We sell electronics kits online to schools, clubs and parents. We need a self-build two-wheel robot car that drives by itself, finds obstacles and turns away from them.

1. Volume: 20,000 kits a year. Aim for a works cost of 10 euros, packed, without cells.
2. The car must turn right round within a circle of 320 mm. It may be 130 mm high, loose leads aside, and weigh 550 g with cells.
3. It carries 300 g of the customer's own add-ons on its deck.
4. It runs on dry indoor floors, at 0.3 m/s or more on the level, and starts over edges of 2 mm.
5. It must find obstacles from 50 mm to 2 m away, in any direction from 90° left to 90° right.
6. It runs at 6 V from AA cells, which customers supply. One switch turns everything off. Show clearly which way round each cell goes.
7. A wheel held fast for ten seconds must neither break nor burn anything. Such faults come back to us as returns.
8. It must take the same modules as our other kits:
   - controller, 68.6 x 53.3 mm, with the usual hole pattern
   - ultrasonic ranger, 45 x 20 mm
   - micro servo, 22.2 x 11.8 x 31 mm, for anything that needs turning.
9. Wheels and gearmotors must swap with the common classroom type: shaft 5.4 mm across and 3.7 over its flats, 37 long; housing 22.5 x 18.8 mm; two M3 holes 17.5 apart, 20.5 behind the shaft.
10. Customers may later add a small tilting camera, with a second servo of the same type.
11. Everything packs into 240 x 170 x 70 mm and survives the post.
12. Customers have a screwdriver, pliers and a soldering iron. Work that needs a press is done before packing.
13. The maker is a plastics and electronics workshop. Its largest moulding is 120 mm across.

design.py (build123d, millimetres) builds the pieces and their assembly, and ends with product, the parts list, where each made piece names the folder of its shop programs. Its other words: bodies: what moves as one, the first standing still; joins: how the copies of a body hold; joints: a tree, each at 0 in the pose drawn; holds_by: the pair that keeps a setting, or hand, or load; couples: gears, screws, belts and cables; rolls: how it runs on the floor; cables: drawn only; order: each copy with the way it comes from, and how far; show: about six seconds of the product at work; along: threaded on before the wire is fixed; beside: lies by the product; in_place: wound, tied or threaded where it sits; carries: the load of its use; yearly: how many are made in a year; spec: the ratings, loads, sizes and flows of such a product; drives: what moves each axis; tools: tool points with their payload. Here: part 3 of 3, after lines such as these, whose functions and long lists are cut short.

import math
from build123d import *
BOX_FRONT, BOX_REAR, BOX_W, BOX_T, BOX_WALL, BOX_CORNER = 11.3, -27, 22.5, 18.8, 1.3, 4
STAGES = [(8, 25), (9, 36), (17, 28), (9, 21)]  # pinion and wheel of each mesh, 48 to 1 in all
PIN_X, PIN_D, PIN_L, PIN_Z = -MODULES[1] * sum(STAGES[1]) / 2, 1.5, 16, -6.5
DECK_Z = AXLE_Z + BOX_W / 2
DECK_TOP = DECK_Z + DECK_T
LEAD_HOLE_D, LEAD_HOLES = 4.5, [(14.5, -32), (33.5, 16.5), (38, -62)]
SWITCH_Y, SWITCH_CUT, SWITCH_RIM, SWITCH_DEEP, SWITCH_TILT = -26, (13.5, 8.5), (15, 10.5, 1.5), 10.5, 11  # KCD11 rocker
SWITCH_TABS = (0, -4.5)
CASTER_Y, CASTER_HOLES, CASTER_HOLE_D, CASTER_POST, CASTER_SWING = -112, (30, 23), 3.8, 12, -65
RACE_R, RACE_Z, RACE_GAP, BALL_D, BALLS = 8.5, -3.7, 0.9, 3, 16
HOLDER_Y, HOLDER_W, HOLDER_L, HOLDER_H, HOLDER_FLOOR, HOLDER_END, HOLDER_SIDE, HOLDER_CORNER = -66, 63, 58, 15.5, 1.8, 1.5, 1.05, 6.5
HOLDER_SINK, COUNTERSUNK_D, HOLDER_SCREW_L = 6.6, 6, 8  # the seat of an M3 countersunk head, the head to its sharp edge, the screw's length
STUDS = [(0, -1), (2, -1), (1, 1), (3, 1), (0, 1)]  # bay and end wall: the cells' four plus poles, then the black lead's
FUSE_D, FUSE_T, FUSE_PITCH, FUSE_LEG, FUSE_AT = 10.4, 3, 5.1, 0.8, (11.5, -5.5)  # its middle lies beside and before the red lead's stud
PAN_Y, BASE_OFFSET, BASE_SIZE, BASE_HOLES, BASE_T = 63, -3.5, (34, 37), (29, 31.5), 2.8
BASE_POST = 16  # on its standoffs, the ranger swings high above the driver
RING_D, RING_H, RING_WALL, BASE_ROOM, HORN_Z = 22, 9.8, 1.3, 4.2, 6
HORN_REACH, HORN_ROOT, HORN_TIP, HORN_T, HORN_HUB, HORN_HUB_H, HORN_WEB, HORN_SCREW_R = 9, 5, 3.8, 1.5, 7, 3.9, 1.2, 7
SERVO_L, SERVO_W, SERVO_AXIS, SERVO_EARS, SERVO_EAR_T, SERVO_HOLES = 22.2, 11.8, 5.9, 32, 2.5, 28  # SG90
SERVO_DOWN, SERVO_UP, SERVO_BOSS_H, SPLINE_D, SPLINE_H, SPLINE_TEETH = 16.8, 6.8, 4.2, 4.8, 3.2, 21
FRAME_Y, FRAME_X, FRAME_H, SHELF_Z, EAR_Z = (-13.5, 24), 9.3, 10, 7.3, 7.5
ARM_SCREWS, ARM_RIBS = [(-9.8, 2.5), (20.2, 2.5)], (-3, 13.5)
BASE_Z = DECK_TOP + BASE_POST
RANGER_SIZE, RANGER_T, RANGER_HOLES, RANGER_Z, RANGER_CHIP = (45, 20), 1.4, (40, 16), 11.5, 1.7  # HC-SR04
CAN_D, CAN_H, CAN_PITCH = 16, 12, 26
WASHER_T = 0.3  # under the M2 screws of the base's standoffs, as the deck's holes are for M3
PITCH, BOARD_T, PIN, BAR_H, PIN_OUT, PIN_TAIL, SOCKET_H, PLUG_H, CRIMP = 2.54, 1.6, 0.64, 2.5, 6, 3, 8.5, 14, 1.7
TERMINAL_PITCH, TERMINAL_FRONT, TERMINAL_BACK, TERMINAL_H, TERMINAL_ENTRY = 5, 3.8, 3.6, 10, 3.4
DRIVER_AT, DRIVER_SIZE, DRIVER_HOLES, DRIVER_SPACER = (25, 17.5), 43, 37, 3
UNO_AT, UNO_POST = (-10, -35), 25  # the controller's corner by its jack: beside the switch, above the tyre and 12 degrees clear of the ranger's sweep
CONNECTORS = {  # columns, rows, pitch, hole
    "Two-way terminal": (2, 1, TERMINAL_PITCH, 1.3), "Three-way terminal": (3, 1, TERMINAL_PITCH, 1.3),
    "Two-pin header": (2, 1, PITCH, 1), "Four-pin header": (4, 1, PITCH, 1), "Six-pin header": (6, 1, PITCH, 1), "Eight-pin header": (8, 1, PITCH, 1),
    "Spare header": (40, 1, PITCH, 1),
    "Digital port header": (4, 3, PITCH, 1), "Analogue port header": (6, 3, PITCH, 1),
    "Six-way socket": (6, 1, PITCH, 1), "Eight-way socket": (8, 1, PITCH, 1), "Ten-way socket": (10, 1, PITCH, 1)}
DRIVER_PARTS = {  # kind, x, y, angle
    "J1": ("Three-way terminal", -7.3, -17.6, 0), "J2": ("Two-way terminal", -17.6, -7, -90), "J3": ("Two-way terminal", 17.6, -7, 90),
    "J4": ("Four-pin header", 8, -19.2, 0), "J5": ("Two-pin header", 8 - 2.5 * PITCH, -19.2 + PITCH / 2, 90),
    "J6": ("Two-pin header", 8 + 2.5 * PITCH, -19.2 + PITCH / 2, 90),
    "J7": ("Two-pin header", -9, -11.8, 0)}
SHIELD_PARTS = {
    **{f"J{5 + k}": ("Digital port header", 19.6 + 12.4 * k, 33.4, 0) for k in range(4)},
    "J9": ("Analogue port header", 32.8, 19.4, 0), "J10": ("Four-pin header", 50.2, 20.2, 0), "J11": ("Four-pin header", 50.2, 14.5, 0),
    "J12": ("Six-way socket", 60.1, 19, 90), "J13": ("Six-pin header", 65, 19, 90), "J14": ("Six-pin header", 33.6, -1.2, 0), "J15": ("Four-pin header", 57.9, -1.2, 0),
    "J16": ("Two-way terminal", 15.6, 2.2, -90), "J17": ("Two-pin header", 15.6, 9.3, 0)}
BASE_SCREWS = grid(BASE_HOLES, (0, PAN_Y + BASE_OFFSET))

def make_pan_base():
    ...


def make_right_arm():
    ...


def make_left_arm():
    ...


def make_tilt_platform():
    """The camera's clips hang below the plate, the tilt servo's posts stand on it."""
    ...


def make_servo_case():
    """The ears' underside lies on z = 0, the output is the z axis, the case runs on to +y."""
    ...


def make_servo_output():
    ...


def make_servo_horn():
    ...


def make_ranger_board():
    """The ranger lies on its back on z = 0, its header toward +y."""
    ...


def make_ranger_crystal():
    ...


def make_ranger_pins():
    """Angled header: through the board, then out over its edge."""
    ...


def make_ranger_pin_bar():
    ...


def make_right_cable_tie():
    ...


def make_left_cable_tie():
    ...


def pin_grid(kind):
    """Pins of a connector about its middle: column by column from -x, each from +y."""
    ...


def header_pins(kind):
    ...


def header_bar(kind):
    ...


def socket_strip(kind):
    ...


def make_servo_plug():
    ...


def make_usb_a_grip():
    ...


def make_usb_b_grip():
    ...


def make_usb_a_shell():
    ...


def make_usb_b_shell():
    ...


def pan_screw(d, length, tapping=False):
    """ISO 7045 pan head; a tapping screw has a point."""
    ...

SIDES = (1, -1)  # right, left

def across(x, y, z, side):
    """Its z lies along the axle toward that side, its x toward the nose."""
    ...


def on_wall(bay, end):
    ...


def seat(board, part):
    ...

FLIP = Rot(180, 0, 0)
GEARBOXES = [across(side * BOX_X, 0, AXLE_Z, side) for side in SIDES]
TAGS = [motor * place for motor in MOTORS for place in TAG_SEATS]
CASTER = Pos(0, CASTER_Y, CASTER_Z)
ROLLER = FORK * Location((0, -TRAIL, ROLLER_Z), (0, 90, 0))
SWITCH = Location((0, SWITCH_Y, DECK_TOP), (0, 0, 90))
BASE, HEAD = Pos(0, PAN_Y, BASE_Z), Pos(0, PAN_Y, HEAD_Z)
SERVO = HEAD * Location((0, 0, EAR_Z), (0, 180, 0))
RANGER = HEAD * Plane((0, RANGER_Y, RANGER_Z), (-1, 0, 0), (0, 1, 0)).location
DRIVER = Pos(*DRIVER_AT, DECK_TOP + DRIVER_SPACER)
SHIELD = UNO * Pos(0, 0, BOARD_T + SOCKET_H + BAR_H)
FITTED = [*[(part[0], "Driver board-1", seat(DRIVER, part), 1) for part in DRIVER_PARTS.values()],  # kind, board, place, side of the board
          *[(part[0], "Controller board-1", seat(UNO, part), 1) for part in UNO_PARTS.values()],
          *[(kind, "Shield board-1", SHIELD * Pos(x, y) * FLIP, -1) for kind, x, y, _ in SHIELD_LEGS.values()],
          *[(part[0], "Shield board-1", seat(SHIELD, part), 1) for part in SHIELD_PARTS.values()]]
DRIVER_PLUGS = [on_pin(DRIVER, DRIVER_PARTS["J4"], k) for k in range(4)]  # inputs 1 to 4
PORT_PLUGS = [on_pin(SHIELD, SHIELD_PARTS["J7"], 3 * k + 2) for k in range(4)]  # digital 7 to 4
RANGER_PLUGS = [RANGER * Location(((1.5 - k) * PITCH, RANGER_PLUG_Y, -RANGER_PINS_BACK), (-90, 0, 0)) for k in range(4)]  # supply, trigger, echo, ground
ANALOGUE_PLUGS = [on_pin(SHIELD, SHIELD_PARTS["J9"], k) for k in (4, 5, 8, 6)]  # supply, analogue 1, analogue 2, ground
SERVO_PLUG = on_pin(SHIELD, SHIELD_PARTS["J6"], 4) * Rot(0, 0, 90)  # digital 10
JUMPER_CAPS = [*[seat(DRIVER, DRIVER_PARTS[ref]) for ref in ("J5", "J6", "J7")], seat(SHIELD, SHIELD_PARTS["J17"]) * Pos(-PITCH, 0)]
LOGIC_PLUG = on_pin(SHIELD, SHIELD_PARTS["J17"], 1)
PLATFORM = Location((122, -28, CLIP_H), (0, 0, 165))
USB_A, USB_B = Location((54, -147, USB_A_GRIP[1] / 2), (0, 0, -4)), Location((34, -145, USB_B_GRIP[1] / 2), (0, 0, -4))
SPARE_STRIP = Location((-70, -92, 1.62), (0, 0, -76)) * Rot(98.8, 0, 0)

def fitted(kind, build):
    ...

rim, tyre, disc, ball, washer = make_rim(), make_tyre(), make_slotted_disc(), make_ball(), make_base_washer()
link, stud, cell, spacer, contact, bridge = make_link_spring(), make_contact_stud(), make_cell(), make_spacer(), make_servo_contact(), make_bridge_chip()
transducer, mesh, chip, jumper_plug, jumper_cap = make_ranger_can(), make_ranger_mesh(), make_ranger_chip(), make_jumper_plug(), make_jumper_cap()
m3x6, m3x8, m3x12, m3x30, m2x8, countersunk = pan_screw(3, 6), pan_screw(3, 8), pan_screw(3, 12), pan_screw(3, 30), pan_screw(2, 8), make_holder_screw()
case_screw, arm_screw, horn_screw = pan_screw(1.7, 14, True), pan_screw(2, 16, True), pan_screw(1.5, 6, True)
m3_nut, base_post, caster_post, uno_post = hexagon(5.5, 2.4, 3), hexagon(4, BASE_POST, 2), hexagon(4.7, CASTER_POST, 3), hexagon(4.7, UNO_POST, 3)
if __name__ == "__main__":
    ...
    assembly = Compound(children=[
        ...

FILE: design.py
        *fitted("Ten-way socket", socket_strip),  # Ten-way socket
        *[place * Pos(0, 0, BAR_H) * jumper_cap for place in JUMPER_CAPS],  # Jumper cap
        *[place * jumper_plug for place in DRIVER_PLUGS + PORT_PLUGS + ANALOGUE_PLUGS + RANGER_PLUGS + [LOGIC_PLUG]],  # Jumper plug
        SERVO_PLUG * make_servo_plug(),  # Servo plug-1
        *[SERVO_PLUG * Pos(k * PITCH, 0) * contact for k in (-1, 0, 1)],  # Servo contact
        BASE * make_pan_base(),  # Pan base-1
        *[Pos(x, y, BASE_Z + BASE_T) * m2x8 for x, y in BASE_SCREWS],  # Base screw
        *[Pos(x, y, DECK_Z) * FLIP * washer for x, y in BASE_SCREWS],  # Base washer
        *[Pos(x, y, DECK_TOP) * base_post for x, y in BASE_SCREWS],  # Base standoff
        *[Pos(x, y, DECK_Z - WASHER_T) * FLIP * m2x8 for x, y in BASE_SCREWS],  # Nose screw
        BASE * Location((0, 0, HORN_Z), (0, 0, 180)) * make_servo_horn(),  # Servo horn-1

        *[BASE * Pos(side * HORN_SCREW_R, 0, HORN_Z + HORN_T) * horn_screw for side in SIDES],  # Horn screw
        BASE * Pos(0, 0, HORN_Z) * FLIP * pan_screw(2, 5, True),  # Spline screw-1
        SERVO * make_servo_case(),  # Servo case-1
        SERVO * make_servo_output(),  # Servo output-1
        HEAD * make_right_arm(),  # Right arm-1
        HEAD * make_left_arm(),  # Left arm-1
        *[HEAD * across(-FRAME_X, y, z, -1) * arm_screw for y, z in ARM_SCREWS],  # Arm screw
        RANGER * make_ranger_board(),  # Ranger board-1
        *[RANGER * Pos(side * CAN_PITCH / 2, 0, RANGER_T) * transducer for side in SIDES],  # Ranger transducer
        *[RANGER * Pos(side * CAN_PITCH / 2, 0, RANGER_T + CAN_H - 0.4) * mesh for side in SIDES],  # Ranger mesh
        *[RANGER * place * chip for place in (Pos(CAN_PITCH / 2, 0), Pos(-CAN_PITCH / 2, 0), Location((0, 3), (0, 0, 90)))],  # Ranger chip
        RANGER * Pos(0, -7.9, RANGER_T) * make_ranger_crystal(),  # Ranger crystal-1
        RANGER * make_ranger_pins(),  # Ranger pins-1
        RANGER * make_ranger_pin_bar(),  # Ranger pin bar-1
        HEAD * make_right_cable_tie(),  # Right cable tie-1
        HEAD * make_left_cable_tie(),  # Left cable tie-1
        PLATFORM * make_tilt_platform(),  # Tilt platform-1
        USB_A * make_usb_a_grip(),  # USB A grip-1
        USB_A * make_usb_a_shell(),  # USB A shell-1
        USB_B * make_usb_b_grip(),  # USB B grip-1
        USB_B * make_usb_b_shell(),  # USB B shell-1
        SPARE_STRIP * header_bar("Spare header"),  # Spare header bar-1
        SPARE_STRIP * header_pins("Spare header"),  # Spare header pins-1
    ])


# ---------------------------------------------------------------- product

def copies(name, *numbers):
    return [f"{name}-{n}" for n in (range(1, numbers[0] + 1) if len(numbers) == 1 else range(numbers[0], numbers[1] + 1))]


def spot(place, *offset):
    return [round(v, 2) for v in (place * Pos(*offset or (0, 0, 0))).position]


def way(place, *axis):
    return [round(v, 4) for v in (place * Pos(*axis)).position - place.position]


def put(names, source=(0, 0, 1), travel=30, **more):
    return {"put": [names] if isinstance(names, str) else names, "from": list(source), "travel": travel, **more}


def made(folder, material, finish, **more):
    return {"folder": folder, "material": material, "finish": finish, **more}


def bought(name, material, finish, grams, **more):
    return {"bought": name, "material": material, "finish": finish, "grams": grams, **more}


def tapped(length, d=3, pitch=0.5):
    return [{"male": False, "d": d, "pitch": pitch, "from": [0, 0, z], "to": [0, 0, length / 2]} for z in (0, length)]


def locking_screw(length, grams):
    return bought(f"pan head screw ISO 7045 M3 x {length} with nylon locking patch, DIN 267-28", "steel", "nickel", grams,
        threads=[{"male": True, "d": 3, "pitch": 0.5, "from": [0, 0, 0], "to": [0, 0, -length]}])


def connector_copies(kind, number):
    """The copies of one connector; the last is its metal."""
    parts = ["housing", "clamps"] if "terminal" in kind else ["bar", "pins"] if "header" in kind else [""]
    return [f"{kind} {part}".strip() + f"-{number}" for part in parts]


SOLDERED = [(connector_copies(kind, sum(k == kind for k, *_ in FITTED[:n + 1])), board, side) for n, (kind, board, _, side) in enumerate(FITTED)]


def connector_pieces():
    pieces = {}
    for kind, (columns, rows, _, _) in CONNECTORS.items():
        pins = columns * rows
        if "terminal" in kind:
            name = f"terminal block, {columns} poles, pcb 5.00 mm, 300 V, 10 A"
            pieces |= {f"{kind} housing": bought(name, "pa66", "#1f74d0 plastic", round(0.26 * pins, 2)),
                f"{kind} clamps": bought(name, "brass, tinned", "tin", round(0.5 * pins, 2))}
        elif "header" in kind:
            name = f"break-away pin strip, {rows} x {columns} square pins of 0.64 at 2.54, 3 A"
            pieces |= {f"{kind} bar": bought(name, "pbt", BLACK, round(0.02 * pins, 2)), f"{kind} pins": bought(name, "brass, tinned", "tin", round(0.04 * pins, 2))}
        else:
            pieces[kind] = bought(f"socket strip, {columns} ways at 2.54, 8.5 high, 3 A", "pbt with brass contacts", BLACK, round(0.08 * pins, 2))
    return pieces


def board_steps(board):
    return [{"put": [board]}, *[put(names, (0, 0, side), 15) for names, on, side in SOLDERED if on == board]]


def gear_train(n, name):
    """Bodies, joints and couples of one drive, from the wheel back to the rotor."""
    box, side = GEARBOXES[n - 1], SIDES[n - 1]
    train = [(f"{name} wheel", f"Output shaft-{n}"), (f"{name} third gear", f"Third gear-{n}"), (f"{name} second gear", f"Second gear-{n}"),
             (f"{name} crown gear", f"Crown gear-{n}"), (f"{name} rotor", f"Motor pinion-{n}")]
    bodies = {body: [copy] for body, copy in train}
    bodies[f"{name} wheel"] += [f"Rim-{n}", f"Tyre-{n}", f"Slotted disc-{n}"]
    bodies[f"{name} rotor"] += [f"Motor rotor-{n}"]
    axes = [(0, [1, 0, 0]), (PIN_X, [side, 0, 0]), (0, [side, 0, 0]), (PIN_X, [side, 0, 0]), (BOX_REAR, [0, 1, 0])]
    joints = [{"name": body, "type": "hinge", "on": "chassis", "moves": body, "at": spot(box, x, 0, 0), "axis": axis} for (body, _), (x, axis) in zip(train, axes)]
    couples = [{"follows": fast[0], "drive": slow[0], "ratio": -wheel / small * (side if slow is train[0] else 1), "between": [fast[1], slow[1]]}
               for slow, fast, (small, wheel) in zip(train, train[1:], STAGES[::-1])]
    return bodies, joints, couples


def gearmotor_steps(n):
    out, back = (SIDES[n - 1], 0, 0), (0, -1, 0)
    return [
        {"group": f"motor {n}", "steps": [{"put": [f"Motor can-{n}", f"Motor end cap-{n}", f"Motor rotor-{n}", *copies("Motor tag", 2 * n - 1, 2 * n)]},
            put(f"Motor pinion-{n}", (0, 1, 0), 10)]},
        {"group": f"gearmotor {n}", "steps": [
            {"put": [f"Gearbox case-{n}"]}, *[put(f"{name}-{n}", out, 45) for name in ("Gear pin", "Crown gear", "Second gear", "Third gear", "Output shaft",
                "Gearbox cover")],
            put(copies("Gearbox screw", 2 * n - 1, 2 * n), out, 20), put(f"@motor {n}", back), put(f"Motor strap-{n}", back),
            put(f"Slotted disc-{n}", (-out[0], 0, 0), 10)]},
        put(f"Motor tab-{2 * n}", travel=40), put(f"@gearmotor {n}", (0, 0, -1)), put(f"Motor tab-{2 * n - 1}", travel=40),
        put(f"Motor nut-{3 * n - 2}", travel=15), put(copies("Motor screw", 2 * n - 1, 2 * n), out, 35), put(f"Motor nut-{n + 1}", (-out[0], 0, 0), 10),  # the upper nut drops into the deck's slot
        {"group": f"wheel {n}", "steps": [{"put": [f"Rim-{n}"]}, put(f"Tyre-{n}", out)]}, put(f"@wheel {n}", out, 15)]


def lead(colour, *stops, d=1.3):
    """A stop is a point and a direction on the chassis, or a body's name before them."""
    return {"d": d, "finish": f"{colour} plastic", "through": [[*(stop[:-2] or ["chassis"]), list(stop[-2]), list(stop[-1])] for stop in stops]}


def clamp(board, part, pole, leaving=False, aside=0):
    """The stops of a wire that is clamped in a terminal: before its mouth, and inside."""
    place = seat(board, part) * Pos(*pin_grid(part[0])[pole], TERMINAL_ENTRY)
    return [(spot(place, aside, y, 0), way(place, 0, -1 if leaving else 1, 0)) for y in (-TERMINAL_FRONT - 0.5, 0)][::-1 if leaving else 1]


def crimp_end(place, direction, body="chassis", aside=0):
    return body, spot(place, aside, 0, PLUG_H - 1.5), (0, 0, direction)


def wiring():
    rise, fall, red, black = (0, 0, 1), (0, 0, -1), "#d8202a", "black"
    power, hole_x, hole_y = DRIVER_PARTS["J1"], *LEAD_HOLES[0]
    tabs = [spot(SWITCH, x, -1.2, -SWITCH_DEEP - 4) for x in SWITCH_TABS]

    def through_deck(x, y, direction):
        return [((x, y, z), direction) for z in (DECK_Z - 0.5, DECK_TOP + 0.5)[::direction[2]]]

    def to_shield(pole, x):
        """Up from the driver ahead of the switch, over the shield's terminal and into it from behind."""
        terminal = SHIELD_PARTS["J16"]
        mouth = clamp(SHIELD, terminal, pole)[0][0]
        return [((x, -10.5, 66), (-0.2, 0, 1)), ((x - 12, -9, 99), (-1, 0, 0.8)), ((mouth[0], -20, 106), (-0.1, -1, 0)), ((mouth[0], -32, 97), fall), *clamp(SHIELD, terminal, pole)]

    cables = [  # all keep clear of a finger on the rocker
        lead(red, (spot(on_wall(*STUDS[3]), 0.9, -FUSE_PITCH, FUSE_AT[1]), fall), *through_deck(24, -33, fall), ((13, -31.5, 33), (-1, 0, 0)), (tabs[1], (-1, 0, 0))),
        lead(red, (tabs[0], (1, 0, 0)), *through_deck(hole_x - 0.8, hole_y + 0.8, rise), ((12.5, -21, 55), (0, 1, 0)), *clamp(DRIVER, power, 0, aside=-0.7)),
        lead(black, (spot(on_wall(*STUDS[4]), 0, 0, -2.2), (0, 0.5, -1)), *through_deck(-24, -33, fall), ((-12, -38, 36), (1, -0.3, 0)), ((6, -38, 36), (1, 0.3, 0)),
            *through_deck(hole_x - 0.8, hole_y - 0.8, rise), ((16, -22, 57), (0.2, 1, 0)), *clamp(DRIVER, power, 1, aside=-0.7)),
        lead(red, *clamp(DRIVER, power, 0, True, 0.7), *to_shield(1, 13.5)),
        lead(black, *clamp(DRIVER, power, 1, True, 0.7), *to_shield(0, 17.5)),
        lead("#f08a20", *clamp(DRIVER, power, 2, True), ((22, -10.5, 66), (-0.1, 0, 1)), ((12, -10, 104), (-0.7, 0, 1)), ((-8, -14, 119), (-1, -0.2, 0)),
            crimp_end(LOGIC_PLUG, -1))]
    for k, colour in enumerate((red, black)):
        right, left = spot(TAGS[k], 2, 0, 0), spot(TAGS[3 - k], 2, 0, 0)
        cables += [
            lead(colour, (right, (-1, 0, 0)), ((19, -43 + 2 * k, 37 - 3 * k), (-0.6, 1, 0.2 + 0.5 * k)), *through_deck(hole_x + 0.8, hole_y - 0.8 + 1.6 * k, rise),
                 ((24, -25 + 2 * k, 55), (1, 0.5, 0)), ((45, -9 + 1.5 * k, 54.5 + 2 * k), (1, 0.9, 0)), ((52.5 + k, 2.5 + 4 * k, 55.3 + k), (0, 1, 0)),
                 *clamp(DRIVER, DRIVER_PARTS["J3"], k)),
            lead(colour, (left, (1, 0, 0)), ((-19, -43 + 2 * k, 37 - 3 * k), (0.6, 1, 0.2 + 0.5 * k)), *through_deck(-hole_x + 0.8 - 1.6 * k, hole_y, rise),
                 ((-17.5 - 2 * k, -21, 54.5), (-0.1, 1, 0)), ((-12 - 2 * k, 4 * k, 54.5), (0.5, 1, 0)), *clamp(DRIVER, DRIVER_PARTS["J2"], 1 - k))]
    for k, colour in enumerate(("#8a4fd0", "#2d6fd6", "#2fa35a", "#f0c820")):
        cables.append(lead(colour, crimp_end(DRIVER_PLUGS[k], 1), ((25 + 2 * k, 1, 95 + k), (-0.45, 0.15, 1)), ((-18, 4 + 2 * k, 122), (-1, 0.3, 0)),
            crimp_end(PORT_PLUGS[k], -1)))
    for k, colour in enumerate((red, "#f08a20", "#8a5a44", black)):
        cables.append(lead(colour, crimp_end(RANGER_PLUGS[k], 1, "head"), ((-16 + 1.4 * k, 45, 150), (-0.35, -1, 0)), crimp_end(ANALOGUE_PLUGS[k], -1)))
    for k, colour in enumerate(("#f08a20", red, "#6a3c2a")):
        x = 1.1 * (1 - k)
        cables.append(lead(colour, ("head", spot(SERVO, -x, 1 - SERVO_AXIS, 2.5 - SERVO_DOWN), (0, -1, 0)), ("head", spot(HEAD, x, -16, 34), rise),
                           ((x - 22, 20, 140), (-0.8, -1, 0)), crimp_end(SERVO_PLUG, -1, aside=(k - 1) * PITCH), d=1.1))
    cables.append(lead("#2a7de0", (spot(USB_B, 0, 33.5, 0), way(USB_B, 0, 1, 0)), ((39, -84, 2.6), (0.1, 1, 0)), ((54, -68, 2.3), (1, 0, 0)),
        ((68, -84, 3.5), (-0.1, -1, 0.1)),
                       ((66, -112, 10), (-0.1, -1, 0.2)), ((51, -127, 12), (-1, 0, 0)), ((38, -112, 12), (0.1, 1, 0)), ((39, -88, 9), (0, 1, 0)),
                       ((53, -74, 8), (1, 0, 0)), ((64, -88, 9), (-0.3, -1, 0)),
                       (spot(USB_A, 0, 33.5, 0), way(USB_A, 0, -1, 0)), d=4.4))
    return cables


BLACK, YELLOW, WHITE, BLUE = "black plastic", "#f0d81e plastic", "white plastic", "#1d5be0 plastic"
MOTOR = "small brushed DC motor 130, 6 V, 9600 rpm, knurled shaft"
SERVO_UNIT = "hobby servo SG90, micro 9 g, plastic gears, 4.8 V, 0.18 N m"
RANGER_UNIT = "ultrasonic ranger HC-SR04, 5 V 15 mA"
ROCKER = "KCD11 snap-in rocker switch, on-off, 3 A"
RANGER_COPIES = ["Ranger board-1", *copies("Ranger transducer", 2), *copies("Ranger mesh", 2), *copies("Ranger chip", 3), "Ranger crystal-1", "Ranger pins-1",
    "Ranger pin bar-1"]
RIGHT, LEFT = gear_train(1, "right"), gear_train(2, "left")
PLUGGED = ["Four-pin header pins-1"] * 4 + ["Digital port header pins-3"] * 4 + ["Analogue port header pins-1"] * 4 + ["Ranger pins-1"] * 4 + ["Two-pin header pins-4"]
BELOW = (0, 0, -1)

product = {
    "name": "Two-wheel obstacle avoidance car kit",
    "yearly": 20000,
    "pieces": {
        "Deck": made("deck", "acrylic", "clear"),
        "Motor tab": made("motor_tab", "acrylic", "clear"),
        "Gearbox case": made("gearbox_case", "ABS", YELLOW),
        "Gearbox cover": made("gearbox_cover", "ABS", YELLOW),
        "Motor pinion": made("motor_pinion", "acetal (POM)", WHITE),
        "Crown gear": made("crown_gear", "PA6", WHITE),
        "Second gear": made("second_gear", "acetal (POM)", WHITE),
        "Third gear": made("third_gear", "PA6", WHITE),
        "Output shaft": made("output_shaft", "acetal (POM)", WHITE),
        "Motor strap": made("motor_strap", "TPU", "clear"),
        "Slotted disc": made("slotted_disc", "ABS", BLACK),
        "Rim": made("rim", "ABS", YELLOW),
        "Tyre": made("tyre", "rubber NR", "black rubber"),
        "Caster plate": made("caster_plate", "steel DC01", "zinc steel"),
        "Caster fork": made("caster_fork", "steel DC01", "zinc steel"),
        "Kingpin": made("kingpin", "cold-heading steel C10C", "zinc steel", set=True),
        "Roller axle": made("roller_axle", "cold-heading steel C10C", "zinc steel", set=True),
        "Roller": made("roller", "PP", WHITE),
        "Holder tray": made("holder_tray", "PP", BLACK),
        "Link spring": made("link_spring", "spring steel", "nickel", flexible=True),
        "End spring": made("end_spring", "spring steel", "nickel", flexible=True),
        "Contact stud": made("contact_stud", "brass C260", "brass", set=True),
        "Driver board": made("driver_board", "FR4", "#d0281e plastic"),
        "Controller board": made("controller_board", "FR4", "#12508c plastic"),
        "Shield board": made("shield_board", "FR4", "#12508c plastic"),
        "Pan base": made("pan_base", "ABS", BLACK),
        "Right arm": made("right_arm", "ABS", BLACK),
        "Left arm": made("left_arm", "ABS", BLACK),
        "Tilt platform": made("tilt_platform", "ABS", BLACK),
        "Motor can": bought(MOTOR, "steel", "zinc steel", 10),
        "Motor end cap": bought(MOTOR, "nylon", BLACK, 1.4),
        "Motor tag": bought(MOTOR, "copper", "copper", 0.03),
        "Motor rotor": bought(MOTOR, "steel and copper", "copper", 5.4),
        "Servo case": bought(SERVO_UNIT, "pc", BLUE, 8.4),
        "Servo output": bought(SERVO_UNIT, "pom", WHITE, 0.3),
        "Servo horn": bought("cross horn for a 4.8 mm, 21-tooth servo spline", "pom", WHITE, 0.3),
        "Servo plug": bought("servo plug, 3 ways, 2.54 mm pitch", "pbt", BLACK, 0.2),
        "Servo contact": bought("servo plug, 3 ways, 2.54 mm pitch", "brass, tinned", "tin", 0.1),
        "Ranger board": bought(RANGER_UNIT, "FR4", "#12508c plastic", 2.6),
        "Ranger transducer": bought(RANGER_UNIT, "aluminium", "aluminium", 2),
        "Ranger mesh": bought(RANGER_UNIT, "abs", BLACK, 0.35),
        "Ranger chip": bought(RANGER_UNIT, "epoxy", BLACK, 0.13),
        "Ranger crystal": bought(RANGER_UNIT, "steel", "nickel", 0.5),
        "Ranger pins": bought(RANGER_UNIT, "brass, tinned", "tin", 0.2),
        "Ranger pin bar": bought(RANGER_UNIT, "pbt", BLACK, 0.08),
        "Right cable tie": bought("cable tie 2.5 x 100, nylon, 80 N", "pa66", BLACK, 0.25, flexible=True),
        "Left cable tie": bought("cable tie 2.5 x 100, nylon, 80 N", "pa66", BLACK, 0.25, flexible=True),
        "Switch housing": bought(ROCKER, "pa66", BLACK, 1.4),
        "Switch rocker": bought(ROCKER, "pa66", BLACK, 0.5),
        "Cell": {"bought": "CELL AA", "finish": "#2b2b2e paint", "grams": 23},
        "Lead eye": bought("solder washer 2.6 x 4.4 x 0.6", "brass", "brass", 0.05),
        "Fuse": bought("resettable fuse, radial legs, holds 2 A, trips at 4 A, 30 V", "epoxy", "#f0c820 plastic", 0.8),
        "Bridge chip": bought("dual MOSFET H-bridge DRV8833, HTSSOP 16, halves in parallel for 3 A", "epoxy", BLACK, 0.06),
        **connector_pieces(),
        "Jumper cap": bought("jumper cap, 2.54 mm pitch", "pbt with brass contacts", BLACK, 0.1),
        "Jumper plug": bought("jumper wire socket, 1 way, 2.54 mm pitch", "pbt with brass contacts", BLACK, 0.13),
        "USB A grip": bought("USB lead 0.3 m, plug type A", "pvc", "#1d5be0 plastic", 4),
        "USB A shell": bought("USB lead 0.3 m, plug type A", "steel", "nickel", 1.8),
        "USB B grip": bought("USB lead 0.3 m, plug type B", "pvc", "#1d5be0 plastic", 4),
        "USB B shell": bought("USB lead 0.3 m, plug type B", "steel", "nickel", 2),
        "Gear pin": {"bought": f"ISO2338 {PIN_D}x{PIN_L}"},
        "Caster ball": {"bought": f"BALL {BALL_D}"},
        "Caster standoff": bought(f"hexagon standoff M3 x {CASTER_POST}, female-female, 4.7 across flats, brass", "brass", "brass", 1.3, threads=tapped(CASTER_POST)),
        "Controller standoff": bought(f"hexagon standoff M3 x {UNO_POST}, female-female, 4.7 across flats, brass", "brass", "brass", 2.7, threads=tapped(UNO_POST)),
        "Base standoff": bought(f"hexagon standoff M2 x {BASE_POST}, female-female, 4 across flats, brass", "brass", "brass", 1.4, threads=tapped(BASE_POST, 2, 0.4)),
        "Controller rest": bought(f"self-adhesive board rest post, {UNO_POST} high, foot 8 across, nylon", "nylon", WHITE, 0.45),
        "Driver spacer": bought(f"round spacer M3 x {DRIVER_SPACER}, bore 3.2, outside 5.6, nylon", "nylon", WHITE, 0.06),
        "Holder screw": bought(f"countersunk screw ISO 7046 M3 x {HOLDER_SCREW_L}", "steel", "nickel", 0.5,
            threads=[{"male": True, "d": 3, "pitch": 0.5, "from": [0, 0, -1.5], "to": [0, 0, -HOLDER_SCREW_L]}]),
        "Motor screw": locking_screw(30, 1.9), "Caster screw": locking_screw(6, 0.7), "Deck screw": locking_screw(8, 0.8),  # these shake
        **{name: {"bought": size, "finish": "nickel"} for name, size in {
            "Driver screw": "ISO7045 M3x12", "Controller screw": "ISO7045 M3x8", "Standoff screw": "ISO7045 M3x8",
            "Base screw": "ISO7045 M2x8", "Nose screw": "ISO7045 M2x8", "Base washer": "ISO7089 M2",
            "Motor nut": "ISO4032 M3", "Holder nut": "ISO4032 M3", "Driver nut": "ISO4032 M3",
            "Gearbox screw": "TAPPING 1.7x14", "Arm screw": "TAPPING 2x16", "Horn screw": "TAPPING 1.5x6", "Spline screw": "TAPPING 2x5"}.items()}},
    "bodies": {
        "chassis": ["Deck-1"], **RIGHT[0], **LEFT[0],
        "caster": ["Caster fork-1", "Roller axle-1", *copies("Caster ball", BALLS)],  # the balls roll, at half the fork's pace
        "roller": ["Roller-1"],
        "head": ["Servo case-1", "Right arm-1", "Left arm-1", *copies("Arm screw", 2), *RANGER_COPIES, "Right cable tie-1", "Left cable tie-1",
            *copies("Jumper plug", 13, 16)],
        "rocker": ["Switch rocker-1"]},
    "joins": [
        *[[f"{a}-{n}", f"{b}-{n}", how] for n in (1, 2) for a, b, how in [
            ("Gear pin", "Gearbox case", "press"), ("Motor pinion", "Motor rotor", "press"), ("Rim", "Output shaft", "press"), ("Slotted disc", "Output shaft", "press"),
            ("Tyre", "Rim", "press"), ("Motor strap", "Gearbox case", "snap"), ("Motor strap", "Gearbox cover", "snap")]],
        ["Kingpin-1", "Caster plate-1", "stake"], ["Roller axle-1", "Caster fork-1", "stake"], ["Switch housing-1", "Deck-1", "snap"],
        *[[name, "Holder tray-1", "stake"] for name in copies("Contact stud", 5)], ["Contact stud-5", "End spring-1", "stake"],  # each stud clamps its eye
        ["Fuse-1", "Contact stud-4", "solder"],
        *[[name, "Holder tray-1", "snap"] for name in copies("Cell", 4)], ["Controller rest-1", "Deck-1", "glue"],
        *[[f"{side} arm-1", "Servo case-1", "clamp"] for side in ("Right", "Left")],
        *[[names[-1], board, "solder"] for names, board, _ in SOLDERED], *[[name, "Driver board-1", "solder"] for name in copies("Bridge chip", 2)],
        *[[*names, "press"] for names, _, _ in SOLDERED if "header" in names[0]], ["Spare header bar-1", "Spare header pins-1", "press"],
        ["Six-pin header pins-1", "Eight-way socket-1", "press"], ["Six-pin header pins-2", "Six-way socket-1", "press"],
        ["Eight-pin header pins-1", "Ten-way socket-1", "press"], ["Eight-pin header pins-2", "Eight-way socket-2", "press"],
        *[[f"Jumper cap-{n}", f"Two-pin header pins-{n}", "press"] for n in range(1, 5)],
        *[[name, pins, "press"] for name, pins in zip(copies("Jumper plug", 17), PLUGGED)],
        *[[name, "Digital port header pins-2", "press"] for name in copies("Servo contact", 3)],
        *[[f"{side} cable tie-1", other, "tie"] for side in ("Right", "Left") for other in ("Ranger board-1", f"{side} arm-1")]],
    "joints": [
        *RIGHT[1], *LEFT[1],
        {"name": "swivel", "type": "hinge", "on": "chassis", "moves": "caster", "at": spot(CASTER, 0, 0, RACE_Z), "axis": [0, 0, 1]},
        {"name": "roller", "type": "hinge", "on": "caster", "moves": "roller", "at": spot(ROLLER), "axis": way(ROLLER, 0, 0, 1)},
        {"name": "pan", "type": "hinge", "on": "chassis", "moves": "head", "at": spot(HEAD), "axis": [0, 0, 1], "range": [-90, 90]},
        {"name": "switch", "type": "hinge", "on": "chassis", "moves": "rocker", "at": spot(SWITCH, 0, 0, SWITCH_RIM[2] / 2), "axis": way(SWITCH, 0, 1, 0),
         "range": [0, 2 * SWITCH_TILT], "holds_by": ["Switch rocker-1", "Switch housing-1"]}],
    "couples": RIGHT[2] + LEFT[2],
    "drives": [  # the wheels as the gearmotor is rated, at 6 V; the bridge drops about 0.3 V, which leaves 0.076 N m and 0.66 m/s
        *[{"joint": f"{name} wheel", "by": [f"Motor can-{n}", f"Motor rotor-{n}"], "rated": 0.02, "peak": 0.08, "speed": 1200, "brake": False} for n,
            name in ((1, "right"), (2, "left"))],
        {"joint": "pan", "by": ["Servo output-1", "Servo case-1"], "rated": 0.06, "peak": 0.18, "speed": 500, "brake": False}],
    "tools": [{"on": "Deck-1", "at": [0, -10, DECK_TOP], "payload_kg": 0.3}],
    "carries": [{"on": ["Deck-1"], "newtons": 3}],
    "rolls": {"along": [0, 1, 0], "wheels": [["right wheel", "Tyre-1"], ["left wheel", "Tyre-2"], ["roller", "Roller-1"]]},
    "beside": ["Tilt platform-1", "USB A grip-1", "USB A shell-1", "USB B grip-1", "USB B shell-1", "Spare header bar-1", "Spare header pins-1"],
    # 6 V rail: four AA cells, through the resettable fuse (2 A) on the tray's plus contact and the rocker switch (3 A, the only stop: it cuts everything)
    # to the driver's supply terminal;
    # the black lead goes to its ground.
    # Wheel motors, 0.16 A running and 1.2 A stalled at 6 V: each on its own bridge chip (3 A), by two 24 AWG leads from a side terminal to its tags.
    # They have no brakes, and the slotted discs no pickups.
    # Servo, 3.5 to 6 V, 0.7 A stalled: on the 6 V rail, by two leads from the driver's supply terminal to the shield's, and its three-core lead to digital 10.
    # 5 V rail, 0.12 A: the driver's regulator (0.5 A) behind a step-up stage (5.8 V, from 2 V up), by a jumper wire to the shield, and through its pins to the controller (50 mA).
    # With cells of 5.2 V and 1.1 ohm, both motors and the servo starting at once would leave 3.2 V on the 6 V rail, too little for the servo:
    # the program starts them in turn. The 5 V rail holds.
    # Bridge inputs: four jumper wires from digital 7 to 4.
    # Ranger, 15 mA: four jumper wires to supply, ground, analogue 1 (trigger) and analogue 2 (echo). The USB lead is only for loading the program.
    "cables": wiring(),
    "order": [
        {"put": ["Deck-1"]}, *gearmotor_steps(1), *gearmotor_steps(2),
        {"group": "caster", "steps": [
            {"put": ["Caster plate-1"]}, put(copies("Caster standoff", 4), travel=10), put(copies("Caster screw", 4), BELOW),
            put(copies("Caster ball", BALLS), BELOW, 10),
            put("Caster fork-1", BELOW, 10), put("Kingpin-1", BELOW), put("Roller-1", BELOW), put("Roller axle-1", way(ROLLER, 0, 0, -1))]},
        put("@caster", BELOW), put(copies("Deck screw", 4)),
        {"group": "holder", "steps": [
            {"put": ["Holder tray-1"]}, {"put": copies("Link spring", 2), "path": [[0, 2, 0], [0, 0, HOLDER_H]]},
            {"put": ["Link spring-3", "End spring-1", "Lead eye-1"], "path": [[0, -2, 0], [0, 0, HOLDER_H]]},
            put(copies("Contact stud", 2), (0, 1, 0), 10), put(copies("Contact stud", 3, 5), (0, -1, 0), 10),
            put("Fuse-1", (0, 1, 0), 10)]},
        put("@holder"), put(copies("Holder screw", 2)), put(copies("Holder nut", 2), BELOW), put(["Switch housing-1", "Switch rocker-1"]),
        {"group": "driver", "steps": [*board_steps("Driver board-1"), put(copies("Bridge chip", 2), travel=15), put(copies("Jumper cap", 3), travel=10)]},
        put(copies("Driver spacer", 3)), put("@driver"), put(copies("Driver screw", 3)), put(copies("Driver nut", 3), BELOW),
        put(copies("Controller standoff", 3)), put(copies("Standoff screw", 3), BELOW), put("Controller rest-1"),
        {"group": "controller", "steps": board_steps("Controller board-1")}, put("@controller"), put(copies("Controller screw", 3)),
        {"group": "shield", "steps": [*board_steps("Shield board-1"), put("Jumper cap-4", travel=10)]}, put("@shield"),
        {"group": "bracket", "steps": [{"put": ["Right arm-1"]}, put(["Servo case-1", "Servo output-1"], (-1, 0, 0)), put("Left arm-1", (-1, 0, 0)),
            put(copies("Arm screw", 2), (-1, 0, 0))]},
        # The servo is driven to its middle before it goes on the horn, which is screwed on in the best of its four quarter turns;
        # the program trims the eighth of a spline tooth (2.1 degrees) that may be left
        {"group": "pan head", "steps": [
            {"put": ["Pan base-1"]}, put("Servo horn-1"), put(copies("Horn screw", 2)), put(copies("Base standoff", 4), BELOW), put(copies("Base screw", 4)),
            put("@bracket"), put("Spline screw-1", BELOW)]},
        put("@pan head", travel=40), put(copies("Base washer", 4), BELOW), put(copies("Nose screw", 4), BELOW), put(RANGER_COPIES, (0, 1, 0)),
        {"put": ["Right cable tie-1", "Left cable tie-1"], "in_place": "tied"},
        *[put(name, travel=15) for name in copies("Jumper plug", 17)], put(["Servo plug-1", *copies("Servo contact", 3)], travel=15), put(copies("Cell", 4)),
        put("Tilt platform-1"), put(["USB A grip-1", "USB A shell-1"], travel=12), put(["USB B grip-1", "USB B shell-1"], travel=12),
        put(["Spare header bar-1", "Spare header pins-1"], travel=10)],
    "show": [
        {"move": {"roll": 160, "swivel": -CASTER_SWING}, "seconds": 1.5},
        {"move": {"pan": 90}, "seconds": 0.6}, {"move": {"pan": -90}, "seconds": 1}, {"move": {"pan": 0}, "seconds": 0.6},
        {"move": {"roll": 60, "swivel": 180 - CASTER_SWING}, "seconds": 1.1},
        {"move": {"roll": 220, "swivel": -CASTER_SWING}, "seconds": 1.4}],
    "spec": {"grams": 457, "volts": 6},  # running mass with cells, as estimated from its parts
}
